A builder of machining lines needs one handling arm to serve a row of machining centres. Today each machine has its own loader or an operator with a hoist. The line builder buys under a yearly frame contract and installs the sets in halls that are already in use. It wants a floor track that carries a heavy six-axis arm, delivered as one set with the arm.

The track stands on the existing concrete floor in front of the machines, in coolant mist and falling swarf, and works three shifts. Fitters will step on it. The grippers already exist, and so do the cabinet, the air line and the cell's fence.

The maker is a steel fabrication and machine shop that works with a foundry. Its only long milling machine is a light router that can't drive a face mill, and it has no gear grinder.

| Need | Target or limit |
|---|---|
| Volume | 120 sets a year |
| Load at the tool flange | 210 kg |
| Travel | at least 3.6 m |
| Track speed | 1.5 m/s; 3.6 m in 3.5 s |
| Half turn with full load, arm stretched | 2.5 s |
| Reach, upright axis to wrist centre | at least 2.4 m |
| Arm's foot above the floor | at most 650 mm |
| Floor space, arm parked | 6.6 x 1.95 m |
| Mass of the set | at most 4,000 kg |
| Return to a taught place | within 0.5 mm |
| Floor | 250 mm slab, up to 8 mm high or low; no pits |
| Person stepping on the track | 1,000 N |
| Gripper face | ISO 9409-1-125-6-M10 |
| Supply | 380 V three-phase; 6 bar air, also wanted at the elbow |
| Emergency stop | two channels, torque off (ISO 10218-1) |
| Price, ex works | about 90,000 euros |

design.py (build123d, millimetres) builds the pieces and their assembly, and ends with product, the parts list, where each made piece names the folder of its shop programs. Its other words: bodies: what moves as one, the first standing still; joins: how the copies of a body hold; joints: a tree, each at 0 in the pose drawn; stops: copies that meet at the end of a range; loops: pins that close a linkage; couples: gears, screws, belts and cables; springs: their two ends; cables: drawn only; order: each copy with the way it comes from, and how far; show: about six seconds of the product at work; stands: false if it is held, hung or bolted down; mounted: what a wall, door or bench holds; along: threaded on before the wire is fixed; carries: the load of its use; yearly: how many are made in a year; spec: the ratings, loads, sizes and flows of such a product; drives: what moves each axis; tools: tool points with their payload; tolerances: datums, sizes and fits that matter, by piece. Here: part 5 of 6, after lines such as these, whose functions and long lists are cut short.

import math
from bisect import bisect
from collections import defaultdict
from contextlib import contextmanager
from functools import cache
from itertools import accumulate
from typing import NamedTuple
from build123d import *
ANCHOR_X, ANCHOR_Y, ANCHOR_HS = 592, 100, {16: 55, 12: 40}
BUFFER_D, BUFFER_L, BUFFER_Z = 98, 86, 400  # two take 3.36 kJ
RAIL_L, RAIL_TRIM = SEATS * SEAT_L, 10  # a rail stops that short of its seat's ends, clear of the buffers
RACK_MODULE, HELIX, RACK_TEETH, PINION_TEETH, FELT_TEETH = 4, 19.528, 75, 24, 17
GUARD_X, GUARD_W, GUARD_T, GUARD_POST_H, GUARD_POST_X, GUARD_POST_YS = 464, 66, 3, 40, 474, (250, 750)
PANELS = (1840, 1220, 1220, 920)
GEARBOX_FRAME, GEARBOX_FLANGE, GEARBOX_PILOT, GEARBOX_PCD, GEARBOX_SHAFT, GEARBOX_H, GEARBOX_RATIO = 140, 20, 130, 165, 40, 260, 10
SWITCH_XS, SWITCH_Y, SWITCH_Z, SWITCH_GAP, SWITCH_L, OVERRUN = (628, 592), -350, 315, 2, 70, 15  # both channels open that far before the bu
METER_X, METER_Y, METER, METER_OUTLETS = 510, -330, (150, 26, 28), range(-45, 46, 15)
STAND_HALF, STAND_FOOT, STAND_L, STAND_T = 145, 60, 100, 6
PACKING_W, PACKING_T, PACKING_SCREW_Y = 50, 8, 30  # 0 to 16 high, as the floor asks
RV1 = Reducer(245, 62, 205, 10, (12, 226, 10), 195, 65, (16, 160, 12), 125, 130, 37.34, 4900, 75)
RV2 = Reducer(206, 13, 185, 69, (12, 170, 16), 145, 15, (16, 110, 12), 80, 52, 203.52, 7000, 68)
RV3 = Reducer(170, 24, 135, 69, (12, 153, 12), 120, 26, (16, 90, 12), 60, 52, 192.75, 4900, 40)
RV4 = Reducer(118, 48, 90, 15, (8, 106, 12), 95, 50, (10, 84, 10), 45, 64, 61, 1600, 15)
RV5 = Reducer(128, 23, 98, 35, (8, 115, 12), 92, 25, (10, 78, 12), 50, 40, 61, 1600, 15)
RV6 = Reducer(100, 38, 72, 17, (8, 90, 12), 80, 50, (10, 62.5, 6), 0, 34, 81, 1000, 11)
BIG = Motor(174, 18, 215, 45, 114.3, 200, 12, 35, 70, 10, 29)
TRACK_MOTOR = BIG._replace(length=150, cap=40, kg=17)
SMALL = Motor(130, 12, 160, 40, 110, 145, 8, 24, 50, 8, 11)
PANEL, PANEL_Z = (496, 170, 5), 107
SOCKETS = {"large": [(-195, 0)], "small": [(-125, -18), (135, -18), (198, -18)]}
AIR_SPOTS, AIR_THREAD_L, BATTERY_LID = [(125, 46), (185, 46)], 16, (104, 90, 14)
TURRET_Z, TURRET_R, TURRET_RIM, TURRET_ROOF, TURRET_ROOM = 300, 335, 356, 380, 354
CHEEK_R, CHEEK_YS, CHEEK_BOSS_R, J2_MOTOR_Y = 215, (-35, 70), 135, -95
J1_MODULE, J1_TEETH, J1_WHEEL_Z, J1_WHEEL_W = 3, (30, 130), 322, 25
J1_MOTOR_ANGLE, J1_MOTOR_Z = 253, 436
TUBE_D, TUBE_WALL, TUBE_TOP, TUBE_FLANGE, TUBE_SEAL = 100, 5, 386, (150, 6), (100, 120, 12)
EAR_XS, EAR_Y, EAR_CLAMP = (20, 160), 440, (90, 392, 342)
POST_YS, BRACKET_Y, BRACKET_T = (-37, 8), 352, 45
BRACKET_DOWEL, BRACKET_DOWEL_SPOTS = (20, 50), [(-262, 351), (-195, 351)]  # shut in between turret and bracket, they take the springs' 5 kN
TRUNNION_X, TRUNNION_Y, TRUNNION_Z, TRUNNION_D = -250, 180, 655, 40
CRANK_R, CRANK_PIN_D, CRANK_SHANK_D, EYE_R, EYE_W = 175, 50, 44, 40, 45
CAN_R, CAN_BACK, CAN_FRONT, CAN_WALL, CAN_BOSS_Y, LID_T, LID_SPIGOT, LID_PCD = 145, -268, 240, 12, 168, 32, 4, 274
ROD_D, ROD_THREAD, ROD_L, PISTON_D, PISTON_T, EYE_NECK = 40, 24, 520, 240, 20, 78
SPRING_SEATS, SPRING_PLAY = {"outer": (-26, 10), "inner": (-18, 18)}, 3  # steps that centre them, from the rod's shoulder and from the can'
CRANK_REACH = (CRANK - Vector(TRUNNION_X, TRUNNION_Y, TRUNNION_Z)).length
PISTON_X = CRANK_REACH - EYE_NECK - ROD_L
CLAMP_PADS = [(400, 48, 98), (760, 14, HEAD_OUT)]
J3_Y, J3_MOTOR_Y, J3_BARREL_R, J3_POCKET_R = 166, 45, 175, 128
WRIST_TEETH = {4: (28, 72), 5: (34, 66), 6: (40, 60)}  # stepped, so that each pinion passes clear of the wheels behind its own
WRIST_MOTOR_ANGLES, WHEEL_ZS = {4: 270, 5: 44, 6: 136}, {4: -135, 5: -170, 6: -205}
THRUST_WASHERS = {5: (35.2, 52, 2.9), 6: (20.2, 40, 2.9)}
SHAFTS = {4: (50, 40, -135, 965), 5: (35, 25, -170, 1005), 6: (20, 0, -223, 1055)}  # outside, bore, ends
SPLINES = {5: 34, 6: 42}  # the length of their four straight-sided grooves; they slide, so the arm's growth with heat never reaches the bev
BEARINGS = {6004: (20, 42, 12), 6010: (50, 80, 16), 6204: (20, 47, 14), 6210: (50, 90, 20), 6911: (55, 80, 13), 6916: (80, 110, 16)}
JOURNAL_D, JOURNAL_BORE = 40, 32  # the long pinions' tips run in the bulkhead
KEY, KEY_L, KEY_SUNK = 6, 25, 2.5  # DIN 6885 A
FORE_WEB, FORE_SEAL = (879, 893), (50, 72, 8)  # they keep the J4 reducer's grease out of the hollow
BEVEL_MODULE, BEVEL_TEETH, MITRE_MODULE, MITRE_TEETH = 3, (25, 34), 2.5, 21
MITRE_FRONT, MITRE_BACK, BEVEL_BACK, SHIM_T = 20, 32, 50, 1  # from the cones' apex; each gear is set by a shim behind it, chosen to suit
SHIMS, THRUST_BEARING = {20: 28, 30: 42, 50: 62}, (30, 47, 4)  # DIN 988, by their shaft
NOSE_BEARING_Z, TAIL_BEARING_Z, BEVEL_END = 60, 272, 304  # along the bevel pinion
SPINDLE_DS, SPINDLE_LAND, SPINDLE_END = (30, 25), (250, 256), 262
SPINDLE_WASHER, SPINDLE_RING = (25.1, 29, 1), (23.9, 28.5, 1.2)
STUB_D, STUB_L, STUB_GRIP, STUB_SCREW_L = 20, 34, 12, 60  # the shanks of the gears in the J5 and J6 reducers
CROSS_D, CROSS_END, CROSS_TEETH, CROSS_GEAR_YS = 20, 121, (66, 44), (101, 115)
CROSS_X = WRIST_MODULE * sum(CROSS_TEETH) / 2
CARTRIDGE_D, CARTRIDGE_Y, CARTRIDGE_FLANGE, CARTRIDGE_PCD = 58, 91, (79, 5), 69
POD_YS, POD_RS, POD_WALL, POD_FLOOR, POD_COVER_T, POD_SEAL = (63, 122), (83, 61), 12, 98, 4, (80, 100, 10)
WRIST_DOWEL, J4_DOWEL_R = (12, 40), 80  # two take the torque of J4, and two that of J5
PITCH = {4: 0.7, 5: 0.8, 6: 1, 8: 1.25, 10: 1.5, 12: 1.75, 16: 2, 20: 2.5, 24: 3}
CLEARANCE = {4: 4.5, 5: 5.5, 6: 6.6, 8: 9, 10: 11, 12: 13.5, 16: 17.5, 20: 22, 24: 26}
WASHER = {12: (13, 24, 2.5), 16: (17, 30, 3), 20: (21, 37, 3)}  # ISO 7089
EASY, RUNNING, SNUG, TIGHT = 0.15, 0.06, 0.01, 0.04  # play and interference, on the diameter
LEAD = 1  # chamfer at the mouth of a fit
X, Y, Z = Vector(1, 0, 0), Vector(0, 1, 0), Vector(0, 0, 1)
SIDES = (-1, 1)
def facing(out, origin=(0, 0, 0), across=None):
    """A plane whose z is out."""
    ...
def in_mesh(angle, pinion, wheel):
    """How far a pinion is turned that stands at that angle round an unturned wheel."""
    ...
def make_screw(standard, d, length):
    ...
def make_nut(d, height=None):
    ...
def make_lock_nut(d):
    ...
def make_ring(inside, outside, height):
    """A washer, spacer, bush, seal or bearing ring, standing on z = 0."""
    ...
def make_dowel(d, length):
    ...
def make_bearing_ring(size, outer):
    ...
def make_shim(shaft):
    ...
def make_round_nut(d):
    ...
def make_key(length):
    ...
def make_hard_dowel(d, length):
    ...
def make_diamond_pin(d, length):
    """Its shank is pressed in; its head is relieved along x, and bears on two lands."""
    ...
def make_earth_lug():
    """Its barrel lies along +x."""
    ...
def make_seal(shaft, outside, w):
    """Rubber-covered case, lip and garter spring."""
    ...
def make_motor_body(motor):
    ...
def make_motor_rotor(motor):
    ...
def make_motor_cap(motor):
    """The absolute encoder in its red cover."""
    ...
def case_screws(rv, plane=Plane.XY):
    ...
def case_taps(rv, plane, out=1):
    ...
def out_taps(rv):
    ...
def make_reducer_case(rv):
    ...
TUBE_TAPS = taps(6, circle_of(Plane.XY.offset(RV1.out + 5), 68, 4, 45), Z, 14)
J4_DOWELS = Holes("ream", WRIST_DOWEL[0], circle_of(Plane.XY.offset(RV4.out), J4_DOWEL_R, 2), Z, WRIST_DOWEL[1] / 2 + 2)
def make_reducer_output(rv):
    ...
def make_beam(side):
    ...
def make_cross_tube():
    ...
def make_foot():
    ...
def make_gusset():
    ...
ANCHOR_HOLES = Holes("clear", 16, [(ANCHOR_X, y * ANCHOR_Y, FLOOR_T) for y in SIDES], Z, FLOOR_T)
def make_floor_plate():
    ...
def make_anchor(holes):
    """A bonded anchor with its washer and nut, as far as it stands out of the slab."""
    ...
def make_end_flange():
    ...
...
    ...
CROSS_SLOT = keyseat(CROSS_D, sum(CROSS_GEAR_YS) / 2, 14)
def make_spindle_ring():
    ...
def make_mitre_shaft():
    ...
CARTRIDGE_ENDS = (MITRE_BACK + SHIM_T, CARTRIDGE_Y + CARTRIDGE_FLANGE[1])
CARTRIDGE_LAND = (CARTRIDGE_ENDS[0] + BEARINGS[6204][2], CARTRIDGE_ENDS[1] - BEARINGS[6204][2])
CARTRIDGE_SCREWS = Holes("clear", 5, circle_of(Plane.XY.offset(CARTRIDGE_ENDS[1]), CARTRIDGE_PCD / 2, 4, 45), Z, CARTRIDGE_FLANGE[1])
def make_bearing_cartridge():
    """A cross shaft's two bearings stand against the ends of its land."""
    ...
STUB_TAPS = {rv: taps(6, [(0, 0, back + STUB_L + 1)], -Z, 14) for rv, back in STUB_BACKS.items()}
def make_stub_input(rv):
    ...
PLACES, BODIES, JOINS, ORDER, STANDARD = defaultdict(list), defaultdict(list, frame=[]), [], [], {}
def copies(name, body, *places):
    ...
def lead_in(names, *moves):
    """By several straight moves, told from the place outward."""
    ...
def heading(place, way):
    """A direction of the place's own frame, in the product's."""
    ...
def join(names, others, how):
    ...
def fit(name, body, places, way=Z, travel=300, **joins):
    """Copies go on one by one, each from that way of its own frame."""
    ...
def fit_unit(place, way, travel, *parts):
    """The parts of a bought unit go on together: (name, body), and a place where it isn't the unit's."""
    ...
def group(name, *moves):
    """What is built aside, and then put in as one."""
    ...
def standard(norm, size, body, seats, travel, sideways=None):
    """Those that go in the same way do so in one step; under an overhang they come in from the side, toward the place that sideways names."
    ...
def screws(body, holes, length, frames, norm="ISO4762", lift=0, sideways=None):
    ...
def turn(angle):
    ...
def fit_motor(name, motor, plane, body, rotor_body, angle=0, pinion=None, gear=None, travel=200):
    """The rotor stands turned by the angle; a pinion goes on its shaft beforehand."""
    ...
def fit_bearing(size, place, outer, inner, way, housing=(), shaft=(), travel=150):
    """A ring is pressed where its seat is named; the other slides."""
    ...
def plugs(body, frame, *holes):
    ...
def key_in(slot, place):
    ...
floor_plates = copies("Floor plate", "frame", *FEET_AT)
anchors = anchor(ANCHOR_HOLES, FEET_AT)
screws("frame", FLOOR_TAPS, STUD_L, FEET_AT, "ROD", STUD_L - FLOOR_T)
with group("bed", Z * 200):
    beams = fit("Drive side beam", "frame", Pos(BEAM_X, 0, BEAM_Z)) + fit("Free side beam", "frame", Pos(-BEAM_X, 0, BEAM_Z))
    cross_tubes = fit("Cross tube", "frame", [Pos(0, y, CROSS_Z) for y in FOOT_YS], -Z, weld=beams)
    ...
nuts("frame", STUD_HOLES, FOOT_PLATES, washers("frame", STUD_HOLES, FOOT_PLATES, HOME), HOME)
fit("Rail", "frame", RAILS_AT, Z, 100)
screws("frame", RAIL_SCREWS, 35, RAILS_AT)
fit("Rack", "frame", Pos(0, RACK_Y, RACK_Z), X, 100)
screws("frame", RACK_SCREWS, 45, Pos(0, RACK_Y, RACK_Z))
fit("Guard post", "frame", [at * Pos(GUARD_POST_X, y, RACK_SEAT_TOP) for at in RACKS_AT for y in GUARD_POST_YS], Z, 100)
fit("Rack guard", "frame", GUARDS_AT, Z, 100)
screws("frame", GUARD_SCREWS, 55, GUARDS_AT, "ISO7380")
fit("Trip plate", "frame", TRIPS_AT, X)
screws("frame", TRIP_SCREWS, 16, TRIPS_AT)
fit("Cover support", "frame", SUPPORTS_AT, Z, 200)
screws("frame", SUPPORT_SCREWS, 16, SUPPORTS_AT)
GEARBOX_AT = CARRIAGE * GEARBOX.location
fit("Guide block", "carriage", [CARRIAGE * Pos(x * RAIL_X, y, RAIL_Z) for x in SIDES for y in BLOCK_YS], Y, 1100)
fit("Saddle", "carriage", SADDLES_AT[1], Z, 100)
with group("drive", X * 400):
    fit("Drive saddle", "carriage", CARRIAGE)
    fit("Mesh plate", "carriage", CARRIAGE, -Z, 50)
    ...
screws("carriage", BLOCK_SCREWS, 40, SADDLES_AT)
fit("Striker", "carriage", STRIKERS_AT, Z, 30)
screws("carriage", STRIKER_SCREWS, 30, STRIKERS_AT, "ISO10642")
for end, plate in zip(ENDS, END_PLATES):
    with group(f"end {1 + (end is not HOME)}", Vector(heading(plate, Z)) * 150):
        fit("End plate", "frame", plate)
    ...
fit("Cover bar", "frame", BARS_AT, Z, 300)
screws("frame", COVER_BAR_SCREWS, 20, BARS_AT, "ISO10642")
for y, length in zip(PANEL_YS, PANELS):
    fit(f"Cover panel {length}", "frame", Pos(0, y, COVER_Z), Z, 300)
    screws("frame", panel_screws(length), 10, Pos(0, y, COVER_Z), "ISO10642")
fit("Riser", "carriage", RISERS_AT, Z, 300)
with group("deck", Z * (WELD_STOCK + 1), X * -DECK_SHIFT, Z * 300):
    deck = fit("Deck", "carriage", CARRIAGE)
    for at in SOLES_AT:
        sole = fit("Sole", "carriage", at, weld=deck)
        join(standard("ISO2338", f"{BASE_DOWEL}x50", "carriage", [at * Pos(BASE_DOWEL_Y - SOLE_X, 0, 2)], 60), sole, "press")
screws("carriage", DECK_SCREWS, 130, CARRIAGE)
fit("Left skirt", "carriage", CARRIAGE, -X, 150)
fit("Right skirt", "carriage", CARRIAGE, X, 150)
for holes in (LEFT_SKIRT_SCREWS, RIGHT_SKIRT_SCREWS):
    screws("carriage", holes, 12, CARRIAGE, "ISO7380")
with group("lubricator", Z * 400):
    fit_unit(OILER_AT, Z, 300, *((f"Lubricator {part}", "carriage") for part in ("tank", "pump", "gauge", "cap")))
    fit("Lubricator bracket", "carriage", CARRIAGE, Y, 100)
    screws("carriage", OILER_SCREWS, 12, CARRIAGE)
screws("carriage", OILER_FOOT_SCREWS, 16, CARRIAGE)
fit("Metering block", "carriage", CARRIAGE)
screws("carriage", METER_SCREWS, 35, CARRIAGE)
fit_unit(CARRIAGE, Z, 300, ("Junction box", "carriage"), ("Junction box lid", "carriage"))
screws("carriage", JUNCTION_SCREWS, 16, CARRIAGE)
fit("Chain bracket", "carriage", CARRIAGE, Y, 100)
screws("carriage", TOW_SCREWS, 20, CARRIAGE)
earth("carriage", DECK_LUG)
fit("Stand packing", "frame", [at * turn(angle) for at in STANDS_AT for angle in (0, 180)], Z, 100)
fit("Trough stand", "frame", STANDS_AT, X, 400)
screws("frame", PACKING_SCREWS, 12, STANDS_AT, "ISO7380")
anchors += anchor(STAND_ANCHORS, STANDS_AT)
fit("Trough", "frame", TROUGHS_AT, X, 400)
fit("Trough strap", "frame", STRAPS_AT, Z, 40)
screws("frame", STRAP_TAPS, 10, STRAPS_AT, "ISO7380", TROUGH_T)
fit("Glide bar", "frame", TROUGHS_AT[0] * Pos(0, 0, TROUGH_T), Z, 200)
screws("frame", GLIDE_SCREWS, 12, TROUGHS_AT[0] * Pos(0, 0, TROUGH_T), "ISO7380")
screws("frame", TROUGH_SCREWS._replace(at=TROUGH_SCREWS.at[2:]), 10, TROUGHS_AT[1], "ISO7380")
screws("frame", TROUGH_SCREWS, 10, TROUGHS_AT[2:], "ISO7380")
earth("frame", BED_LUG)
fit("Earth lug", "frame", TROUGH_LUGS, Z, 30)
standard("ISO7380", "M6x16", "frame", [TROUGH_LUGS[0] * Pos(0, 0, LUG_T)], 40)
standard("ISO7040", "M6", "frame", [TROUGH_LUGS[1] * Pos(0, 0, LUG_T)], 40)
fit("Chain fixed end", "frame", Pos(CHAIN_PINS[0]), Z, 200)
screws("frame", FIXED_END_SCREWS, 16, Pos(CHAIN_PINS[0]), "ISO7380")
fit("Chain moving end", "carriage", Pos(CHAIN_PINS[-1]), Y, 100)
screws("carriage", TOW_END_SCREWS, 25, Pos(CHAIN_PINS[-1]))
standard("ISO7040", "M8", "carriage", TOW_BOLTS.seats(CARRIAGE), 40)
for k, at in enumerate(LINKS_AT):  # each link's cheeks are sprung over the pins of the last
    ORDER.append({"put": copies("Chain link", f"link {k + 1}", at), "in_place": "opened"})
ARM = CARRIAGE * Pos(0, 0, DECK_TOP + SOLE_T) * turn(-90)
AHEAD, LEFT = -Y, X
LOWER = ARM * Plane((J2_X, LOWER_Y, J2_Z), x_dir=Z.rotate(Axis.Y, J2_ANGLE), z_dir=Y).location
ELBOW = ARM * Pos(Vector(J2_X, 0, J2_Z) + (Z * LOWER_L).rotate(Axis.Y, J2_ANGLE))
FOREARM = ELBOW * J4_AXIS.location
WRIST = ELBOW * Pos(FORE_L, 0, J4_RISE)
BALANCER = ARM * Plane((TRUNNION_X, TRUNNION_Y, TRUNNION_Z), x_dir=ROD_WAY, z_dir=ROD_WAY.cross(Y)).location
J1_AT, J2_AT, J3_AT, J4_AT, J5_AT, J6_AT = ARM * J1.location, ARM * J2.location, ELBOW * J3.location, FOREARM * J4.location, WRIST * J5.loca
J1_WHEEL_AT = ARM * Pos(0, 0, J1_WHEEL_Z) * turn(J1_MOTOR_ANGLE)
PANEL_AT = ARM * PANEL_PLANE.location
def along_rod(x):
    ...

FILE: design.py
with group("turret and base", Z * 200):
    turret = fit("Turret", "turret", ARM)
    plugs("turret", ARM, *TURRET_GREASE)
    fit("Tube seal", "turret", ARM * Pos(0, 0, TURRET_ROOM), -Z, 150, press=turret)
    with group("J1 drive", -Z * 200):
        fit_unit(J1_AT, Z, 100, ("J1 reducer case", "turret"), ("J1 reducer output", "carriage"), ("J1 reducer input", "J1 wheel"))
        fit("J1 wheel", "J1 wheel", J1_WHEEL_AT, Z, 60)
        screws("J1 wheel", J1_WHEEL_SCREWS, 25, J1_WHEEL_AT)
    screws("turret", case_screws(RV1), 70, J1_AT)
    tube = fit("Cable tube", "carriage", J1_AT, Z, 200)
    screws("carriage", TUBE_SCREWS, 16, J1_AT)
    fit("Tube bush", "carriage", [J1_AT * Pos(0, 0, TUBE_Z + TUBE_FLANGE[1]), ARM * Pos(0, 0, TUBE_TOP)], Z, 120, press=tube)
    fit("Base", "carriage", ARM, -Z, 300)
    screws("carriage", J1_OUT_SCREWS, 60, ARM)
    with group("panel", Vector(heading(PANEL_AT, Z)) * 50):
        fit("Connector panel", "carriage", PANEL_AT)
        fit("Air port", "carriage", [PANEL_AT * Pos(x, y, PANEL[2]) for x, y in AIR_SPOTS], Z, 50)
        standard("ISO4035", "M16", "carriage", [PANEL_AT * facing(-Z, spot).location for spot in AIR_SPOTS], 40)
    screws("carriage", PANEL_SCREWS, 16, PANEL_AT)
    for size, spots in SOCKETS.items():
        for k, (x, y) in enumerate(spots):  # the last is spare, for the user's tool
            fit_unit(PANEL_AT * Pos(x, y, PANEL[2]), Z, 60, (f"Socket {size}", "carriage"), ("Socket cover" if k == 2 else f"Plug {size}", "carriage"))
    screws("carriage", SOCKET_SCREWS, 8, PANEL_AT)
    fit("Battery case", "carriage", PANEL_AT, Z, 100)
    screws("carriage", BATTERY_SCREWS, 20, PANEL_AT)
screws("carriage", BASE_SCREWS, 60, ARM, "ISO4017", sideways=ARM)
MOTORS = {"track": fit_motor("Track motor", TRACK_MOTOR, GEARBOX_AT * GEARBOX_MOTOR.location, "carriage", "track rotor")}
J1_PINION_TURN = 180 - J1_MOTOR_ANGLE - in_mesh(0, *J1_TEETH)
MOTORS["J1"] = fit_motor("J1 motor", BIG, ARM * J1_MOTOR_PLANE.location, "turret", "J1 rotor", J1_PINION_TURN, "J1 pinion", J1_PINION)
fit("Cable cover", "turret", ARM * CABLE_COVER.location, Z, 150)
screws("turret", CABLE_COVER_SCREWS, 10, ARM * CABLE_COVER.location, "ISO7380")

J2_MOTOR_AT = ARM * J2_MOTOR_PLANE.location
fit_unit(J2_AT, Z, 250, ("J2 reducer case", "turret"), ("J2 reducer output", "lower arm", LOWER * LOWER_J2.location), ("J2 reducer input", "J2 rotor", J2_MOTOR_AT * Pos(0, 0, CHEEK_YS[1] - J2_MOTOR_Y)))
screws("turret", J2_CASE_SCREWS, 55, ARM)
MOTORS["J2"] = fit_motor("J2 motor", BIG, J2_MOTOR_AT, "turret", "J2 rotor")
fit("Lower arm", "lower arm", LOWER, Z, 400)
screws("lower arm", J2_OUT_SCREWS, 65, LOWER)

# A press closes the spring pack and sets its lid on the can, where the piston then rests on the floor. With the lower arm upright, a jack screw in the
# cover's place lifts the rod by 5 mm until the crank pin goes in. The order shows all this in the parked pose
with group("balancer", LEFT * 500):
    can = fit("Balancer can", "balancer", BALANCER)
    fit("Trunnion bush", "balancer", [BALANCER * boss.location for boss in CAN_BOSSES], Z, 60, press=can)
    with group("spring pack", Vector(heading(BALANCER, X)) * 550):
        fit("Balancer rod", "balancer rod", along_rod(PISTON_X))
        fit("Balancer piston", "balancer rod", along_rod(PISTON_X), -Z, 60)
        standard("ISO7040", f"M{ROD_THREAD}", "balancer rod", [along_rod(PISTON_X - PISTON_T) * Rot(180, 0, 0)], 60)
        for which, (step, _) in SPRING_SEATS.items():
            fit(f"Balancer {which} spring", "balancer", along_rod(PISTON_X + step), Z, 600)
        with group("balancer lid", Vector(heading(BALANCER, X)) * 500):
            lid = fit("Balancer lid", "balancer", along_rod(CAN_FRONT))
            guide = fit("Rod guide", "balancer", along_rod(CAN_FRONT), -Z, 60, weld=lid)
            fit("Rod bush", "balancer", [at for holes in GUIDE_SEATS for at in holes.seats(along_rod(CAN_FRONT), -BUSH_L)], Z, 60, press=guide)
        eye_at = BALANCER * facing(Y, (CRANK_REACH, -EYE_W / 2, 0)).location
        eye = fit("Rod eye", "balancer rod", eye_at, X, 60)
        fit("Eye bush", "balancer rod", eye_at, Z, 60, press=eye)
        join(standard("ISO2338", f"{ROD_PIN}x{EYE_W}", "balancer rod", EYE_CUTS[2].seats(eye_at, -EYE_W), 60), eye, "press")
    screws("balancer", LID_SCREWS, 50, along_rod(CAN_FRONT))
    can_cover_at = BALANCER * facing(-X, (CAN_BACK, 0, 0)).location
    fit("Balancer cover", "balancer", can_cover_at, Z, 50)
    screws("balancer", CAN_COVER_SCREWS, 20, can_cover_at)
fit("Crank pin", "lower arm", LOWER * CRANK_PLANE.location, Z, 250)
screws("lower arm", CRANK_SCREW, 120, LOWER * CRANK_PLANE.location)
BRACKET_AT = ARM * facing(-Y, (0, BRACKET_Y + BRACKET_T, 0)).location
PINS_AT = [ARM * facing(Y * side, (TRUNNION_X, y, TRUNNION_Z), -X).location for side, y in zip(SIDES, (POST_YS[0], BRACKET_Y + BRACKET_T))]
fit("Bracket dowel", "turret", BRACKET_DOWELS.seats(ARM, -BRACKET_DOWEL[1] / 2), Z, 60, press=turret)
fit("Balancer bracket", "turret", BRACKET_AT, -Z, 100)
screws("turret", BRACKET_SCREWS, 70, BRACKET_AT)
fit("Trunnion pin", "turret", PINS_AT, Z, 100)
screws("turret", PIN_SCREWS, 16, PINS_AT)

J3_MOTOR_AT = ELBOW * J3_MOTOR_PLANE.location
with group("elbow", -LEFT * 400):
    housing = fit("Elbow housing", "elbow", ELBOW)
    plugs("elbow", ELBOW, *ELBOW_GREASE)
    fit(f"Needle bearing {JOURNAL_D}", "elbow", JOURNAL_SEATS.seats(ELBOW, LEAD - JOURNAL_SUNK), Z, 150, press=housing)
    fit("Air port", "elbow", [ELBOW * at.location for at in AIR_SEATS], Z, 30)
    fit_unit(J3_AT, Z, 200, ("J3 reducer case", "elbow"), ("J3 reducer output", "lower arm", LOWER * LOWER_J3.location), ("J3 reducer input", "J3 rotor", J3_MOTOR_AT * Pos(0, 0, J3_Y - J3_MOTOR_Y)))
    screws("elbow", case_screws(RV3), 35, J3_AT)
    MOTORS["J3"] = fit_motor("J3 motor", BIG, J3_MOTOR_AT, "elbow", "J3 rotor")
    join(standard("ISO2338", "8x28", "elbow", [FOREARM * facing(-Z, Vector(p) + Z * 12).location for p in MOTOR_PLATE_DOWELS.at], 50), housing, "press")
screws("lower arm", J3_OUT_SCREWS, 70, LOWER)


def fit_wrist_shaft(n):
    """Built on the bench, it slides in from the rear; no fit is pressed in the housing."""
    body, wheel = f"shaft {n}", WRIST_WHEELS[n]
    with group(body, -AHEAD * 1400):
        tube = fit(f"J{n} shaft", body, FOREARM)
        for holes in needle_seats(n):
            fit(f"Needle bearing {SHAFTS[n + 1][0]}", body, holes.seats(FOREARM, 1 - holes.depth), Z, 80, press=tube)
        if n == 4:
            fit_bearing(6010, FOREARM * Pos(0, 0, J4_BEARING_Z), "elbow", body, -Z, shaft=tube)
        else:
            fit(f"Thrust washer {n}", body, FOREARM * Pos(0, 0, wheel.hub[1] + 0.05), -Z, 100)
        fit(f"Key {KEY_L}", body, key_in(shaft_cuts(n)[0], FOREARM), Z, 20)
        fit(f"J{n} wheel", body, FOREARM, -Z, 100)
        standard("ISO4026", "M6x8", body, [FOREARM * wheel.set_screw_seat()], 30)
        if n == 6:
            fit("Spacer ring", body, FOREARM * Pos(0, 0, SPACER_Z), -Z, 40)
            fit_bearing(6004, FOREARM * Pos(0, 0, SPACER_Z - BEARINGS[6004][2]), "elbow", body, -Z, shaft=tube)


fit_wrist_shaft(4)
with group("forearm", AHEAD * 800):
    forearm = fit("Forearm", "elbow", FOREARM)
    plugs("elbow", FOREARM, *FORE_GREASE)
    fit("Forearm seal", "elbow", FORE_SEAL_SEAT.seats(FOREARM, -FORE_SEAL_SEAT.depth), Z, 100, press=forearm)
screws("elbow", FORE_SCREWS, 40, FOREARM)
fit(f"Key {KEY_L}", "shaft 4", key_in(shaft_cuts(4)[1], FOREARM), Z, 150)
with group("J4 drive", AHEAD * 100):  # its pins are pressed in on the bench, relieved toward the axis, with the anvil under the back of the output
    fit_unit(J4_AT, Z, 100, ("J4 reducer case", "elbow"), ("J4 reducer output", "fork"), ("J4 reducer input", "shaft 4"))
    fit("Diamond pin", "fork", J4_DOWELS.seats(J4_AT, -WRIST_DOWEL[1] / 2), Z, 60, press=["J4 reducer output-1"])
screws("elbow", case_screws(RV4), 55, J4_AT)
for n in SPLINES:
    fit_wrist_shaft(n)
with group("motor plate", -AHEAD * 100):
    fit("Motor plate", "elbow", FOREARM)
    plugs("elbow", FOREARM, MOTOR_PLATE_GREASE)
screws("elbow", MOTOR_PLATE_SCREW_HOLES, 25, FOREARM)
WRIST_MOTORS_AT = {n: FOREARM * plane.location for n, plane in WRIST_MOTOR_PLANES.items()}
for n, angle in WRIST_MOTOR_ANGLES.items():
    MOTORS[f"J{n}"] = fit_motor(f"J{n} motor", SMALL, WRIST_MOTORS_AT[n], "elbow", f"J{n} rotor", in_mesh(angle, *WRIST_TEETH[n]) - (90 if angle < 180 else 270), f"J{n} pinion", WRIST_PINIONS[n])

# The fork and the head are built on the bench, where each bevel gear is shimmed to its mounting distance; the fork then slides on to the two splines.
BEVELS_AT = WRIST * facing(-X).location
CROSS_TURN = in_mesh(0, *CROSS_TEETH[::-1])
CARTRIDGES_AT = {body: WRIST * plane.offset(-CARTRIDGE_Y).location for body, plane in CARTRIDGE_SEATS.items()}
CROSS_AT = {"fork": CARTRIDGES_AT["fork"], "head": CARTRIDGES_AT["head"] * turn(CROSS_TURN)}


def behind_apex(z):
    return BEVELS_AT * Pos(0, 0, z)


def fit_cross_shaft(body):
    turning, at = f"{body} shaft", CROSS_AT[body]
    with group(turning, LEFT * 150):
        shaft = fit("Mitre shaft", turning, at)
        fit("Shim 20", turning, at * Pos(0, 0, MITRE_BACK), Z, 100)
        fit_bearing(6204, at * Pos(0, 0, CARTRIDGE_ENDS[0]), body, turning, Z, shaft=shaft)
        fit("Spacer sleeve", turning, at * Pos(0, 0, CARTRIDGE_LAND[0]), Z, 100)
        fit("Bearing cartridge", body, CARTRIDGES_AT[body], Z, 100)
        fit_bearing(6204, at * Pos(0, 0, CARTRIDGE_LAND[1]), body, turning, Z, shaft=shaft)
    screws(body, CARTRIDGE_SCREWS, 12, CARTRIDGES_AT[body], "ISO7380")


def fit_stub(name, body, at, back):
    slot, screw = stub_cuts(back)
    with group(f"{body} gear", Vector(heading(at, -Z)) * 60):
        fit(name, body, at)
        fit("Shim 20", body, at * Pos(0, 0, back), Z, 50)
        fit(f"Key {KEY_L}", body, key_in(slot, at), Z, 60)
    screws(body, screw, STUB_SCREW_L, at)


with group("fork", AHEAD * 300):
    fork = fit("Wrist fork", "fork", WRIST)
    plugs("fork", WRIST, *FORK_GREASE)
    with group("bevel pinion", -AHEAD * 320):
        pinion = fit("Bevel pinion", "shaft 5", BEVELS_AT)
        fit_bearing(6911, behind_apex(NOSE_BEARING_Z), "fork", "shaft 5", Z, shaft=pinion, travel=260)
        fit("Shim 50", "shaft 5", behind_apex(TAIL_BEARING_Z - SHIM_T), Z, 50)
        fit_bearing(6210, behind_apex(TAIL_BEARING_Z), "fork", "shaft 5", Z, shaft=pinion)
        fit("Round nut M50", "shaft 5", behind_apex(TAIL_BEARING_Z + BEARINGS[6210][2]), Z, 30)
        for d, z in zip(SPINDLE_DS[::-1], SPINDLE_NEEDLE_ZS[::-1]):
            fit(f"Needle bearing {d}", "shaft 5", behind_apex(z), -Z, 250, press=pinion)
        with group("mitre spindle", AHEAD * 250):
            fit("Mitre spindle", "shaft 6", BEVELS_AT)
            fit("Thrust bearing", "shaft 6", behind_apex(MITRE_BACK), Z, 250)
            fit("Shim 30", "shaft 6", behind_apex(BEVEL_FRONT - SHIM_T), Z, 250)
        fit("Spindle washer", "shaft 6", behind_apex(SPINDLE_RING_Z - SPINDLE_WASHER[2]), Z, 70)
        fit("Spindle ring", "shaft 6", behind_apex(SPINDLE_RING_Z), Z, 70, snap=["Mitre spindle-1"])
    fit("Clamp ring", "fork", behind_apex(TAIL_BEARING_Z + BEARINGS[6210][2]), Z, 30)
    fit_cross_shaft("fork")
    with group("J5 drive", -LEFT * 150):
        fit_unit(J5_AT, Z, 100, ("J5 reducer case", "fork"), ("J5 reducer output", "head"), ("J5 reducer input", "J5 input"))
        fit_stub("Bevel wheel", "J5 input", WRIST * facing(-Y).location, BEVEL_BACK)
    screws("fork", case_screws(RV5), 30, J5_AT)
screws("fork", J4_OUT_SCREWS, 40, WRIST)
J6_STUB_TURN = turn(180 - CROSS_TURN)
with group("head", LEFT * 300):
    head = fit("Wrist head", "head", WRIST)
    plugs("head", WRIST, *HEAD_GREASE)
    fit("Pod seal", "head", CROSS_AT["fork"] * Pos(0, 0, POD_BEARING_Y - POD_SEAL[2] - LEAD), Z, 80, press=head)
    fit_bearing(6916, CROSS_AT["fork"] * Pos(0, 0, POD_BEARING_Y), "head", "fork", Z, head, fork)
    fit_cross_shaft("head")
    with group("J6 drive", AHEAD * 150):
        fit_unit(J6_AT, Z, 100, ("J6 reducer case", "head"), ("J6 reducer output", "flange"), ("J6 reducer input", "J6 input", J6_AT * J6_STUB_TURN))
        fit_stub("Mitre gear", "J6 input", WRIST * facing(X, (CROSS_X, 0, 0)).location * J6_STUB_TURN, MITRE_BACK)
    screws("head", case_screws(RV6), 45, J6_AT)
SIDE_AT, POD_AT = WRIST * SIDE_PLANE.location, WRIST * POD.location
side_plate = fit("Side plate", "head", SIDE_AT, Z, 60)
plugs("head", SIDE_AT, SIDE_GREASE)
screws("head", J5_OUT_SCREWS, 30, SIDE_AT)
screws("head", SIDE_SCREWS, 35, SIDE_AT)
fit("Wrist dowel", "head", SIDE_DOWELS.seats(SIDE_AT, -WRIST_DOWEL[1]), Z, 70, press=side_plate + head)

for (body, at), count in zip(CROSS_AT.items(), CROSS_TEETH):  # each gear slides on, and a nut clamps it with the bearings' inner rings
    fit("Spacer ring", f"{body} shaft", at * Pos(0, 0, CARTRIDGE_ENDS[1]), Z, 60)
    lead_in(copies("Key 14", f"{body} shaft", key_in(CROSS_SLOT, at)), Vector(heading(at, X)) * 5, LEFT * 60)
    fit(f"Cross gear {count}", f"{body} shaft", at, Z, 60)
    fit("Round nut M20", f"{body} shaft", at * Pos(0, 0, CROSS_GEAR_YS[1]), Z, 30)
fit("Gear cover", "head", POD_AT, Z, 50)
screws("head", POD_SCREWS, 12, POD_AT)

CLAMPS_AT = [("turret", ARM * Pos(EAR_CLAMP)), *(("lower arm", LOWER * Pos(pad) * turn(90)) for pad in CLAMP_PADS), ("elbow", ELBOW * SHROUD_CLAMP_SEAT.location)]
for body, at in CLAMPS_AT:
    fit("Hose clamp", body, at, Z, 80)
    screws(body, CLAMP_SCREWS, 12, at)


def placed(name, piece):
    return [place * piece for place in PLACES[name]]


if __name__ == "__main__":
    assembly = Compound(children=[
        *placed("Floor plate", make_floor_plate()),  # Floor plate
        *placed("Anchor M16", make_anchor(ANCHOR_HOLES)),  # Anchor M16
        *placed("Anchor M12", make_anchor(STAND_ANCHORS)),  # Anchor M12
        *placed("Drive side beam", make_beam(1)),  # Drive side beam
        *placed("Free side beam", make_beam(-1)),  # Free side beam
        *placed("Cross tube", make_cross_tube()),  # Cross tube
        *placed("Foot", make_foot()),  # Foot
        *placed("Gusset", make_gusset()),  # Gusset
        *placed("End flange", make_end_flange()),  # End flange
        *placed("Rail seat", make_rail_seat()),  # Rail seat
        *placed("Rack seat", make_rack_seat()),  # Rack seat
        *placed("Rail", make_rail()),  # Rail
        *placed("Rack", make_rack()),  # Rack
        *placed("Guard post", make_ring(CLEARANCE[6], 12, GUARD_POST_H)),  # Guard post
        *placed("Rack guard", make_rack_guard()),  # Rack guard
        *placed("Trip plate", make_trip_plate()),  # Trip plate
        *placed("End plate", make_end_plate()),  # End plate
        *placed("Buffer", make_buffer()),  # Buffer
        *placed("Cover ledge", make_cover_ledge()),  # Cover ledge
        *placed("Cover support", make_cover_support()),  # Cover support
        *placed("Cover bar", make_cover_bar()),  # Cover bar
        *placed("Cover panel 1840", make_cover_panel(PANELS[0])),  # Cover panel 1840
        *placed("Cover panel 1220", make_cover_panel(PANELS[1])),  # Cover panel 1220
        *placed("Cover panel 920", make_cover_panel(PANELS[3])),  # Cover panel 920
        *placed("Stand packing", make_stand_packing()),  # Stand packing
        *placed("Trough stand", make_trough_stand()),  # Trough stand
        *placed("Trough", make_trough()),  # Trough
        *placed("Trough strap", make_trough_strap()),  # Trough strap
        *placed("Earth lug", make_earth_lug()),  # Earth lug
        *placed("Glide bar", make_glide_bar()),  # Glide bar
        *placed("Chain fixed end", make_fixed_end()),  # Chain fixed end
        *placed("Chain link", make_chain_link()),  # Chain link
        *placed("Chain moving end", make_moving_end()),  # Chain moving end
        *placed("Chain bracket", make_chain_bracket()),  # Chain bracket
        *placed("Guide block", make_block()),  # Guide block
        *placed("Saddle", make_saddle()),  # Saddle
        *placed("Drive saddle", make_drive_saddle()),  # Drive saddle
        *placed("Striker", make_striker()),  # Striker
        *placed("Riser", make_riser()),  # Riser
        *placed("Deck", make_deck()),  # Deck
        *placed("Sole", make_sole()),  # Sole
        *placed("Left skirt", make_left_skirt()),  # Left skirt
        *placed("Right skirt", make_right_skirt()),  # Right skirt
        *placed("Mesh plate", make_mesh_plate()),  # Mesh plate
        *placed("Pinion guard", make_pinion_guard()),  # Pinion guard
        *placed("Push block", make_push_block()),  # Push block
        *placed("Gearbox case", make_gearbox_case()),  # Gearbox case
        *placed("Gearbox output", make_gearbox_output()),  # Gearbox output
        *placed("Gearbox input", make_gearbox_input()),  # Gearbox input
        *placed("Track pinion", make_track_pinion()),  # Track pinion
        *placed("Pinion cap", make_pinion_cap()),  # Pinion cap
        *placed("Felt wheel", make_felt_wheel()),  # Felt wheel
        *placed("Felt wheel axle", make_felt_axle()),  # Felt wheel axle
        *placed("Switch bracket", make_switch_bracket()),  # Switch bracket
        *placed("Limit switch", make_switch()),  # Limit switch
        *placed("Lubricator bracket", make_oiler_bracket()),  # Lubricator bracket
        *placed("Lubricator tank", make_oiler_tank()),  # Lubricator tank
        *placed("Lubricator pump", make_oiler_pump()),  # Lubricator pump
        *placed("Lubricator gauge", make_oiler_gauge()),  # Lubricator gauge
        *placed("Lubricator cap", make_oiler_cap()),  # Lubricator cap
        *placed("Metering block", make_metering_block()),  # Metering block
        *placed("Junction box", make_junction_box()),  # Junction box
        *placed("Junction box lid", make_junction_lid()),  # Junction box lid
        *placed("Track motor stator", make_motor_body(TRACK_MOTOR)),  # Track motor stator
        *placed("Track motor rotor", make_motor_rotor(TRACK_MOTOR)),  # Track motor rotor
        *placed("Track motor encoder", make_motor_cap(TRACK_MOTOR)),  # Track motor encoder
        *placed("Axis motor stator", make_motor_body(BIG)),  # Axis motor stator
        *placed("Axis motor rotor", make_motor_rotor(BIG)),  # Axis motor rotor
        *placed("Axis motor encoder", make_motor_cap(BIG)),  # Axis motor encoder
        *placed("Wrist motor stator", make_motor_body(SMALL)),  # Wrist motor stator
        *placed("Wrist motor rotor", make_motor_rotor(SMALL)),  # Wrist motor rotor
        *placed("Wrist motor encoder", make_motor_cap(SMALL)),  # Wrist motor encoder
        *placed("Base", make_base()),  # Base
        *placed("Connector panel", make_connector_panel()),  # Connector panel
        *placed("Socket large", make_socket("large")),  # Socket large
        *placed("Socket small", make_socket("small")),  # Socket small
        *placed("Plug large", make_plug("large")),  # Plug large
        *placed("Plug small", make_plug("small")),  # Plug small
        *placed("Socket cover", make_socket_cover()),  # Socket cover
        *placed("Battery case", make_battery_case()),  # Battery case
        *placed("Air port", make_air_port()),  # Air port
        *placed("Cable tube", make_cable_tube()),  # Cable tube
        *placed("Tube bush", make_tube_bush()),  # Tube bush
        *placed("Tube seal", make_seal(*TUBE_SEAL)),  # Tube seal
        *placed("J1 reducer case", make_reducer_case(RV1)),  # J1 reducer case
        *placed("J1 reducer output", make_reducer_output(RV1)),  # J1 reducer output
        *placed("J1 reducer input", make_j1_input()),  # J1 reducer input
        *placed("J1 wheel", make_j1_wheel()),  # J1 wheel
        *placed("J1 pinion", make_j1_pinion()),  # J1 pinion
        *placed("Turret", make_turret()),  # Turret
        *placed("Hose clamp", make_hose_clamp()),  # Hose clamp
        *placed("Cable cover", make_cable_cover()),  # Cable cover
        *placed("J2 reducer case", make_reducer_case(RV2)),  # J2 reducer case
        *placed("J2 reducer output", make_reducer_output(RV2)),  # J2 reducer output
        *placed("J2 reducer input", make_input_gear(RV2, J2_MOTOR_Y - CHEEK_YS[1])),  # J2 reducer input
        *placed("Lower arm", make_lower_arm()),  # Lower arm
        *placed("Balancer bracket", make_balancer_bracket()),  # Balancer bracket
        *placed("Bracket dowel", make_hard_dowel(*BRACKET_DOWEL)),  # Bracket dowel
        *placed("Trunnion pin", make_trunnion_pin()),  # Trunnion pin
        *placed("Trunnion bush", make_trunnion_bush()),  # Trunnion bush
        *placed("Balancer can", make_balancer_can()),  # Balancer can
        *placed("Balancer cover", make_balancer_cover()),  # Balancer cover
        *placed("Balancer lid", make_balancer_lid()),  # Balancer lid
        *placed("Rod guide", make_rod_guide()),  # Rod guide
        *placed("Rod bush", make_ring(ROD_D + RUNNING, BUSH_D + TIGHT, BUSH_L)),  # Rod bush
        *placed("Balancer rod", make_balancer_rod()),  # Balancer rod
        *placed("Balancer piston", make_balancer_piston()),  # Balancer piston
        *placed("Balancer outer spring", make_balancer_spring("outer")),  # Balancer outer spring
        *placed("Balancer inner spring", make_balancer_spring("inner")),  # Balancer inner spring
        *placed("Rod eye", make_rod_eye()),  # Rod eye
        *placed("Eye bush", make_ring(CRANK_PIN_D, EYE_BORE + TIGHT, EYE_W)),  # Eye bush
        *placed("Crank pin", make_crank_pin()),  # Crank pin
        *placed("J3 reducer case", make_reducer_case(RV3)),  # J3 reducer case
        *placed("J3 reducer output", make_reducer_output(RV3)),  # J3 reducer output
        *placed("J3 reducer input", make_input_gear(RV3, J3_MOTOR_Y - J3_Y)),  # J3 reducer input
        *placed("Elbow housing", make_elbow_housing()),  # Elbow housing
        *placed("Motor plate", make_motor_plate()),  # Motor plate
        *placed("J4 pinion", make_gear(WRIST_PINIONS[4])),  # J4 pinion
        *placed("J5 pinion", make_gear(WRIST_PINIONS[5])),  # J5 pinion
        *placed("J6 pinion", make_gear(WRIST_PINIONS[6])),  # J6 pinion
        *placed("J4 wheel", make_gear(WRIST_WHEELS[4])),  # J4 wheel
        *placed("J5 wheel", make_gear(WRIST_WHEELS[5])),  # J5 wheel
        *placed("J6 wheel", make_gear(WRIST_WHEELS[6])),  # J6 wheel
        *placed("J4 shaft", make_wrist_shaft(4)),  # J4 shaft
        *placed("J5 shaft", make_wrist_shaft(5)),  # J5 shaft
        *placed("J6 shaft", make_wrist_shaft(6)),  # J6 shaft
        *placed("Forearm seal", make_seal(*FORE_SEAL)),  # Forearm seal
        *placed("Forearm", make_forearm()),  # Forearm
        *placed("J4 reducer case", make_reducer_case(RV4)),  # J4 reducer case
        *placed("J4 reducer output", make_reducer_output(RV4)),  # J4 reducer output
        *placed("J4 reducer input", make_j4_input()),  # J4 reducer input
        *placed("Diamond pin", make_diamond_pin(*WRIST_DOWEL)),  # Diamond pin
        *placed("Wrist fork", make_wrist_fork()),  # Wrist fork
        *placed("Bevel pinion", make_bevel_pinion()),  # Bevel pinion
        *placed("Bevel wheel", make_bevel_wheel()),  # Bevel wheel
        *placed("Mitre gear", make_mitre_gear()),  # Mitre gear
        *placed("Mitre shaft", make_mitre_shaft()),  # Mitre shaft
        *placed("Mitre spindle", make_mitre_spindle()),  # Mitre spindle
        *placed("Spindle washer", make_ring(*SPINDLE_WASHER)),  # Spindle washer
        *placed("Spindle ring", make_spindle_ring()),  # Spindle ring
        *placed("Thrust bearing", make_ring(THRUST_BEARING[0] + RUNNING, *THRUST_BEARING[1:])),  # Thrust bearing
        *placed("Clamp ring", make_ring(*CLAMP_RING)),  # Clamp ring
        *placed("Bearing cartridge", make_bearing_cartridge()),  # Bearing cartridge
        *placed("Spacer sleeve", make_spacer(CARTRIDGE_LAND[1] - CARTRIDGE_LAND[0])),  # Spacer sleeve
        *placed("Shim 20", make_shim(20)),  # Shim 20
        *placed("Shim 30", make_shim(30)),  # Shim 30
        *placed("Shim 50", make_shim(50)),  # Shim 50
        *placed("Round nut M20", make_round_nut(20)),  # Round nut M20
        *placed("Round nut M50", make_round_nut(50)),  # Round nut M50
        *placed("J5 reducer case", make_reducer_case(RV5)),  # J5 reducer case
        *placed("J5 reducer output", make_reducer_output(RV5)),  # J5 reducer output
        *placed("J5 reducer input", make_stub_input(RV5)),  # J5 reducer input
        *placed("Side plate", make_side_plate()),  # Side plate
        *placed("Wrist dowel", make_hard_dowel(*WRIST_DOWEL)),  # Wrist dowel
        *placed("Wrist head", make_wrist_head()),  # Wrist head
        *placed("Pod seal", make_seal(*POD_SEAL)),  # Pod seal
        *placed("Cross gear 66", make_gear(CROSS_GEARS[0])),  # Cross gear 66
        *placed("Cross gear 44", make_gear(CROSS_GEARS[1])),  # Cross gear 44
        *placed("Gear cover", make_gear_cover()),  # Gear cover
        *placed("J6 reducer case", make_reducer_case(RV6)),  # J6 reducer case
        *placed("J6 reducer output", make_reducer_output(RV6)),  # J6 reducer output
        *placed("J6 reducer input", make_stub_input(RV6)),  # J6 reducer input
        *placed("Bearing 6004 outer ring", make_bearing_ring(6004, True)),  # Bearing 6004 outer ring
        *placed("Bearing 6004 inner ring", make_bearing_ring(6004, False)),  # Bearing 6004 inner ring
        *placed("Bearing 6010 outer ring", make_bearing_ring(6010, True)),  # Bearing 6010 outer ring
        *placed("Bearing 6010 inner ring", make_bearing_ring(6010, False)),  # Bearing 6010 inner ring
        *placed("Bearing 6204 outer ring", make_bearing_ring(6204, True)),  # Bearing 6204 outer ring
        *placed("Bearing 6204 inner ring", make_bearing_ring(6204, False)),  # Bearing 6204 inner ring
        *placed("Bearing 6210 outer ring", make_bearing_ring(6210, True)),  # Bearing 6210 outer ring
        *placed("Bearing 6210 inner ring", make_bearing_ring(6210, False)),  # Bearing 6210 inner ring
        *placed("Bearing 6911 outer ring", make_bearing_ring(6911, True)),  # Bearing 6911 outer ring
        *placed("Bearing 6911 inner ring", make_bearing_ring(6911, False)),  # Bearing 6911 inner ring
        *placed("Bearing 6916 outer ring", make_bearing_ring(6916, True)),  # Bearing 6916 outer ring
        *placed("Bearing 6916 inner ring", make_bearing_ring(6916, False)),  # Bearing 6916 inner ring
        *placed("Needle bearing 35", make_needle_bearing(35)),  # Needle bearing 35
        *placed("Needle bearing 20", make_needle_bearing(20)),  # Needle bearing 20
        *placed("Needle bearing 25", make_needle_bearing(25)),  # Needle bearing 25
        *placed("Needle bearing 30", make_needle_bearing(30)),  # Needle bearing 30
        *placed("Needle bearing 40", make_needle_bearing(40)),  # Needle bearing 40
        *placed("Thrust washer 5", make_ring(*THRUST_WASHERS[5])),  # Thrust washer 5
        *placed("Thrust washer 6", make_ring(*THRUST_WASHERS[6])),  # Thrust washer 6
        *placed("Spacer ring", make_spacer(SPACER_T)),  # Spacer ring
        *placed("Key 25", make_key(25)),  # Key 25
        *placed("Key 14", make_key(14)),  # Key 14
        *placed("Button screw M5x12", make_screw("ISO7380", 5, 12)),  # Button screw M5x12
        *placed("Button screw M6x10", make_screw("ISO7380", 6, 10)),  # Button screw M6x10
        *placed("Button screw M6x12", make_screw("ISO7380", 6, 12)),  # Button screw M6x12
        *placed("Button screw M6x16", make_screw("ISO7380", 6, 16)),  # Button screw M6x16
        *placed("Button screw M6x55", make_screw("ISO7380", 6, 55)),  # Button screw M6x55
        *placed("Cap screw M4x8", make_screw("ISO4762", 4, 8)),  # Cap screw M4x8
        *placed("Cap screw M4x20", make_screw("ISO4762", 4, 20)),  # Cap screw M4x20
        *placed("Cap screw M5x12", make_screw("ISO4762", 5, 12)),  # Cap screw M5x12
        *placed("Cap screw M5x35", make_screw("ISO4762", 5, 35)),  # Cap screw M5x35
        *placed("Cap screw M6x12", make_screw("ISO4762", 6, 12)),  # Cap screw M6x12
        *placed("Cap screw M6x16", make_screw("ISO4762", 6, 16)),  # Cap screw M6x16
        *placed("Cap screw M6x60", make_screw("ISO4762", 6, 60)),  # Cap screw M6x60
        *placed("Cap screw M8x16", make_screw("ISO4762", 8, 16)),  # Cap screw M8x16
        *placed("Cap screw M8x20", make_screw("ISO4762", 8, 20)),  # Cap screw M8x20
        *placed("Cap screw M8x25", make_screw("ISO4762", 8, 25)),  # Cap screw M8x25
        *placed("Cap screw M8x30", make_screw("ISO4762", 8, 30)),  # Cap screw M8x30
        *placed("Cap screw M8x45", make_screw("ISO4762", 8, 45)),  # Cap screw M8x45
        *placed("Cap screw M8x55", make_screw("ISO4762", 8, 55)),  # Cap screw M8x55
        *placed("Cap screw M10x20", make_screw("ISO4762", 10, 20)),  # Cap screw M10x20
        *placed("Cap screw M10x30", make_screw("ISO4762", 10, 30)),  # Cap screw M10x30
        *placed("Cap screw M10x40", make_screw("ISO4762", 10, 40)),  # Cap screw M10x40
        *placed("Cap screw M10x50", make_screw("ISO4762", 10, 50)),  # Cap screw M10x50
        *placed("Cap screw M10x60", make_screw("ISO4762", 10, 60)),  # Cap screw M10x60
        *placed("Cap screw M12x30", make_screw("ISO4762", 12, 30)),  # Cap screw M12x30
        *placed("Cap screw M12x35", make_screw("ISO4762", 12, 35)),  # Cap screw M12x35
        *placed("Cap screw M12x40", make_screw("ISO4762", 12, 40)),  # Cap screw M12x40
        *placed("Cap screw M12x55", make_screw("ISO4762", 12, 55)),  # Cap screw M12x55
        *placed("Cap screw M12x70", make_screw("ISO4762", 12, 70)),  # Cap screw M12x70
        *placed("Cap screw M12x120", make_screw("ISO4762", 12, 120)),  # Cap screw M12x120
        *placed("Cap screw M16x60", make_screw("ISO4762", 16, 60)),  # Cap screw M16x60
        *placed("Cap screw M16x65", make_screw("ISO4762", 16, 65)),  # Cap screw M16x65
        *placed("Cap screw M16x70", make_screw("ISO4762", 16, 70)),  # Cap screw M16x70
        *placed("Cap screw M16x130", make_screw("ISO4762", 16, 130)),  # Cap screw M16x130
        *placed("Cap screw M20x40", make_screw("ISO4762", 20, 40)),  # Cap screw M20x40
        *placed("Countersunk screw M5x10", make_screw("ISO10642", 5, 10)),  # Countersunk screw M5x10
        *placed("Countersunk screw M6x30", make_screw("ISO10642", 6, 30)),  # Countersunk screw M6x30
        *placed("Countersunk screw M8x20", make_screw("ISO10642", 8, 20)),  # Countersunk screw M8x20
        *placed("Countersunk screw M8x30", make_screw("ISO10642", 8, 30)),  # Countersunk screw M8x30
        *placed("Dowel 6x45", make_dowel(6, 45)),  # Dowel 6x45
        *placed("Dowel 8x28", make_dowel(8, 28)),  # Dowel 8x28
        *placed("Dowel 16x50", make_dowel(16, 50)),  # Dowel 16x50
        *placed("Hexagon bolt M10x45", make_screw("ISO4017", 10, 45)),  # Hexagon bolt M10x45
        *placed("Hexagon bolt M12x35", make_screw("ISO4017", 12, 35)),  # Hexagon bolt M12x35
        *placed("Hexagon bolt M12x60", make_screw("ISO4017", 12, 60)),  # Hexagon bolt M12x60
        *placed("Hexagon bolt M20x60", make_screw("ISO4017", 20, 60)),  # Hexagon bolt M20x60
        *placed("Hexagon bolt M20x70", make_screw("ISO4017", 20, 70)),  # Hexagon bolt M20x70
        *placed("Lock nut M6", make_lock_nut(6)),  # Lock nut M6
        *placed("Lock nut M8", make_lock_nut(8)),  # Lock nut M8
        *placed("Lock nut M24", make_lock_nut(24)),  # Lock nut M24
        *placed("Nut M10", make_nut(10)),  # Nut M10
        *placed("Nut M20", make_nut(20)),  # Nut M20
        *placed("Set screw M6x8", make_screw("ISO4026", 6, 8)),  # Set screw M6x8
        *placed("Set screw M10x12", make_screw("ISO4026", 10, 12)),  # Set screw M10x12
        *placed("Stud M20x90", make_screw("ROD", 20, 90)),  # Stud M20x90
        *placed("Thin nut M12x1", make_nut(12, 6)),  # Thin nut M12x1
        *placed("Thin nut M16", make_nut(16, 8)),  # Thin nut M16
        *placed("Washer M12", make_ring(*WASHER[12])),  # Washer M12
        *placed("Washer M20", make_ring(*WASHER[20])),  # Washer M20
    ])


# ======== Product

GREY, WHITE, YELLOW, DARK = "#6f7784 paint", "#e6e4dc paint", "#e8b613 paint", "#2a2c2e paint"
STEEL, IRON, ALLOY, GEAR_STEEL = "mild steel S235", "ductile iron", "aluminium A356", "case-hardening steel 16MnCr5"
MADE = {
    (STEEL, GREY): ["Drive side beam", "Free side beam", "Cross tube", "Foot", "Gusset", "End flange", "Rail seat", "Rack seat", "Cover ledge", "Cover support", "Cover bar", "Rack guard", "Trip plate",
                    "Trough", "Trough strap", "Trough stand", "Chain bracket", "Saddle", "Drive saddle", "Striker", "Pinion guard", "Riser", "Deck", "Sole", "Left skirt", "Right skirt", "Switch bracket", "Lubricator bracket"],
    (STEEL, WHITE): ["Cover panel 1840", "Cover panel 1220", "Cover panel 920"],
    (STEEL, "zinc steel"): ["Floor plate", "Glide bar", "Hose clamp"],
    (STEEL, "blackened steel"): ["Mesh plate", "Push block", "Pinion cap", "Cable tube", "Rod eye"],
    ("structural steel S355", GREY): ["End plate"],
    ("structural steel S355", "blackened steel"): ["Balancer piston", "Bearing cartridge"],
    (STEEL, DARK): ["Connector panel"],
    (STEEL, YELLOW): ["Balancer bracket", "Balancer cover", "Balancer lid", "Rod guide", "Cable cover", "Gear cover"],
    (IRON, DARK): ["Base"],
    (IRON, YELLOW): ["Turret", "Lower arm", "Balancer can", "Wrist fork"],
    (ALLOY, YELLOW): ["Elbow housing", "Forearm", "Wrist head"],
    ("aluminium 6061-T6", YELLOW): ["Motor plate"],
    ("structural steel S355", YELLOW): ["Side plate"],
    (GEAR_STEEL, "steel"): ["J4 pinion", "J5 pinion", "J6 pinion", "J4 wheel", "J5 wheel", "J6 wheel", "Cross gear 66", "Cross gear 44"],
    ("hardened shaft steel", "steel"): ["J4 shaft", "J5 shaft", "J6 shaft"],
    ("alloy steel 42CrMo4", "steel"): ["Balancer rod", "Crank pin"],
    ("alloy steel 42CrMo4", "blackened steel"): ["Trunnion pin"],
    ("spring steel", "blackened steel"): ["Balancer outer spring", "Balancer inner spring"],
}


def bought(name, material, finish, grams=None, *tapped, male=()):
    threads = [thread for holes in tapped for thread in holes.threads()] + [{"male": True, "d": d, "pitch": pitch, "from": (0, 0, low), "to": (0, 0, high)} for d, pitch, low, high in male]
    return {"bought": name, "material": material, "finish": finish, **({"grams": round(grams)} if grams else {}), **({"threads": threads} if threads else {})}


def motor_pieces(size, motor, name):
    return {f"{size} motor {part}": bought(name, material, finish, share * motor.kg * 1000)
            for part, material, finish, share in (("stator", "steel", "#1c1c1e paint", 0.72), ("rotor", "steel", "steel", 0.26), ("encoder", "PA6", "#c4182a plastic", 0.02))}


def reducer_pieces(n, rv):
    name, grams = f"cycloidal reducer with main bearings, {2 * rv.lip_r} across, ratio {rv.ratio}, {rv.rated} N m", rv.kg * 1000
    return {f"J{n} reducer case": bought(name, "steel", DARK, 0.4 * grams, *[case_taps(rv, Plane.XY.offset(-rv.body), -1)] * (rv is RV2)),
            f"J{n} reducer output": bought(name, "steel", "blackened steel", 0.56 * grams, out_taps(rv), *[TUBE_TAPS] * (rv is RV1)),
            f"J{n} reducer input": bought(name, "steel", "steel", None, *[J1_INPUT_TAPS] * (rv is RV1), *[STUB_TAPS.get(rv)] * (rv in STUB_TAPS))}


GEARBOX_NAME = f"planetary gearbox, frame {GEARBOX_FRAME}, ratio {GEARBOX_RATIO}, 450 N m"
FELT_NAME = "felt lubrication pinion on a hollow axle, module 4 helical, 17 teeth"
OILER_NAME = "electric oil lubricator 3 l, 24 V 30 W, with timer, level and pressure switches"
JUNCTION_NAME = "junction box 130 x 170 x 235, IP65, with terminals and glands"
MITRE_NAME = f"mitre gear module {MITRE_MODULE}, {MITRE_TEETH} teeth, hardened and lapped"
CHAIN_NAME = "closed cable chain 200 x 70, pitch 125, bend radius 240"
INSERTS = {"large": "size 24 B, 10 contacts of 70 A 1000 V and 12 of 10 A", "small": "size 10 B, 9 contacts of 40 A 830 V and 12 of 10 A, or 36 of 10 A"}
REDUCERS = dict(enumerate((RV1, RV2, RV3, RV4, RV5, RV6), 1))
PIECES = {
    **{name: {"folder": name.lower().replace(" ", "_"), "material": material, "finish": finish} for (material, finish), names in MADE.items() for name in names},
    **{f"Anchor M{d}": bought(f"bonded anchor M{d} with nut and washer", "steel", "zinc steel") for d in ANCHOR_HS},

    "Rail": bought(f"profile rail size 45, {RAIL_L - 2 * RAIL_TRIM} long", "bearing steel 100Cr6", "steel"),
    "Guide block": bought("flanged ball guide block size 45, with scrapers", "bearing steel 100Cr6", "steel", 2700, BLOCK_TAPS),
    "Rack": bought("helical rack module 4, 39 x 39, five lengths of 1000, hardened and ground", "steel C45", "blackened steel"),
    "Guard post": bought(f"steel spacer sleeve M6 x {GUARD_POST_H}", "steel", "zinc steel"),
    "Stand packing": bought(f"steel packing plate {PACKING_W} x {STAND_L} with a hole for M12 and a thread M6, up to 16 thick as measured", "steel", "zinc steel", None, PACKING_TAP),
    "Buffer": bought(f"elastomer profile damper {BUFFER_D} x {BUFFER_L}, stroke 40, 1680 J in an emergency, M12", "TPU", "#b8321f plastic", 370, BUFFER_TAP),
    "Earth lug": bought("ring cable lug 10 mm2, M6, tinned", "copper", "zinc steel"),
    "Chain link": bought(f"link of a {CHAIN_NAME}", "PA6-GF30", "#1b1b1d plastic"),
    "Chain fixed end": bought(f"fixed end bracket, with strain relief, of a {CHAIN_NAME}", "PA6-GF30", "#1b1b1d plastic"),
    "Chain moving end": bought(f"floating end bracket, with strain relief, of a {CHAIN_NAME}", "PA6-GF30", "#1b1b1d plastic"),
    "Gearbox case": bought(GEARBOX_NAME, "steel", "aluminium", 12000, GEARBOX_TAPS),
    "Gearbox output": bought(GEARBOX_NAME, "steel", "steel", 5000, GEARBOX_SHAFT_TAP),
    "Gearbox input": bought(GEARBOX_NAME, "steel", "steel", 1500),
    "Track pinion": bought(f"helical rack pinion module {RACK_MODULE}, {PINION_TEETH} teeth, bore {GEARBOX_SHAFT} with keyway, case hardened and ground to grade 6", GEAR_STEEL, "steel"),
    "J1 wheel": bought(f"centre gear of the J1 reducer, module {J1_MODULE}, {J1_TEETH[1]} teeth, case hardened and ground to grade 5", GEAR_STEEL, "steel"),
    "J1 pinion": bought(f"input gear of the J1 reducer, module {J1_MODULE}, {J1_TEETH[0]} teeth, case hardened and ground to grade 5", GEAR_STEEL, "steel"),
    "Felt wheel": bought(FELT_NAME, "felt", "#c9b98f felt", 60),
    "Felt wheel axle": bought(FELT_NAME, "steel", "steel", 150, male=[(10, PITCH[10], FELT_AXLE_L, FELT_AXLE_L + 15)]),
    "Limit switch": bought("inductive proximity switch M12, 4 mm, 24 V, normally closed", "brass", "nickel", 30, male=[(12, 1, 0, SWITCH_L - 12)]),
    "Lubricator tank": bought(OILER_NAME, "PC", "#3b3a34 plastic", 3200, OILER_TAPS),
    "Lubricator pump": bought(OILER_NAME, "ABS", "#7d8388 plastic", 2600),
    "Lubricator gauge": bought(OILER_NAME, "steel", "chrome", 60),
    "Lubricator cap": bought(OILER_NAME, "PP", "#e3a21a plastic", 15),
    "Metering block": bought(f"oil metering block, {len(METER_OUTLETS)} outlets", "brass", "brass", 750),
    "Junction box": bought(JUNCTION_NAME, "ABS", "#45494f plastic", 900),
    "Junction box lid": bought(JUNCTION_NAME, "ABS", "#45494f plastic", 100),
    **motor_pieces("Track", TRACK_MOTOR, "AC servo motor 4 kW 380 V, 13 N m, 3000 rpm, with 24 V brake and absolute encoder"),
    **motor_pieces("Axis", BIG, "AC servo motor 5.5 kW 380 V, 30 N m, 4000 rpm at most, with 24 V brake and absolute encoder"),
    **motor_pieces("Wrist", SMALL, "AC servo motor 2.5 kW 380 V, 13 N m, 4000 rpm at most, with 24 V brake and absolute encoder"),
    **{name: entry for n, rv in REDUCERS.items() for name, entry in reducer_pieces(n, rv).items()},
    **{name: bought(f"modular heavy-duty connector, {INSERTS[size]}: base, and keyed hood or cover, with locking levers", "aluminium", "aluminium", grams)
       for size in SOCKETS for name, grams in [(f"Socket {size}", 300), (f"Plug {size}", 350)] + [("Socket cover", 70)] * (size == "small")},
    "Battery case": bought("battery case for encoder back-up, 4 D cells, 6 V", "ABS", "#1b1b1d plastic", 700),
    "Air port": bought("self-sealing air coupling M16", "brass", "nickel", 45, male=[(16, PITCH[16], -AIR_THREAD_L, 0)]),
    **{name: bought("rotary shaft seal {} x {} x {}, type A, nbr".format(*size), "rubber NBR", "black rubber") for name, size in (("Tube seal", TUBE_SEAL), ("Forearm seal", FORE_SEAL), ("Pod seal", POD_SEAL))},
    "Tube bush": bought(f"flared push-in end bush for conduit {TUBE_D} x {TUBE_WALL}", "PA6", "#1b1b1d plastic"),
    "Trunnion bush": bought("self-lubricating flanged bronze bush 40 x 46 x 34", "phosphor bronze", "bronze"),
    "Rod bush": bought("self-lubricating bronze bush 40 x 46 x 30", "phosphor bronze", "bronze"),
    "Eye bush": bought("self-lubricating bronze bush 50 x 56 x 45", "phosphor bronze", "bronze"),
    **{name: bought(f"hardened dowel pin {d} m6 x {length}", "steel", "steel") for name, (d, length) in (("Bracket dowel", BRACKET_DOWEL), ("Wrist dowel", WRIST_DOWEL))},
    "Diamond pin": bought("hardened locating pin 12 x 40, shank m6, diamond head g6", "steel", "steel"),
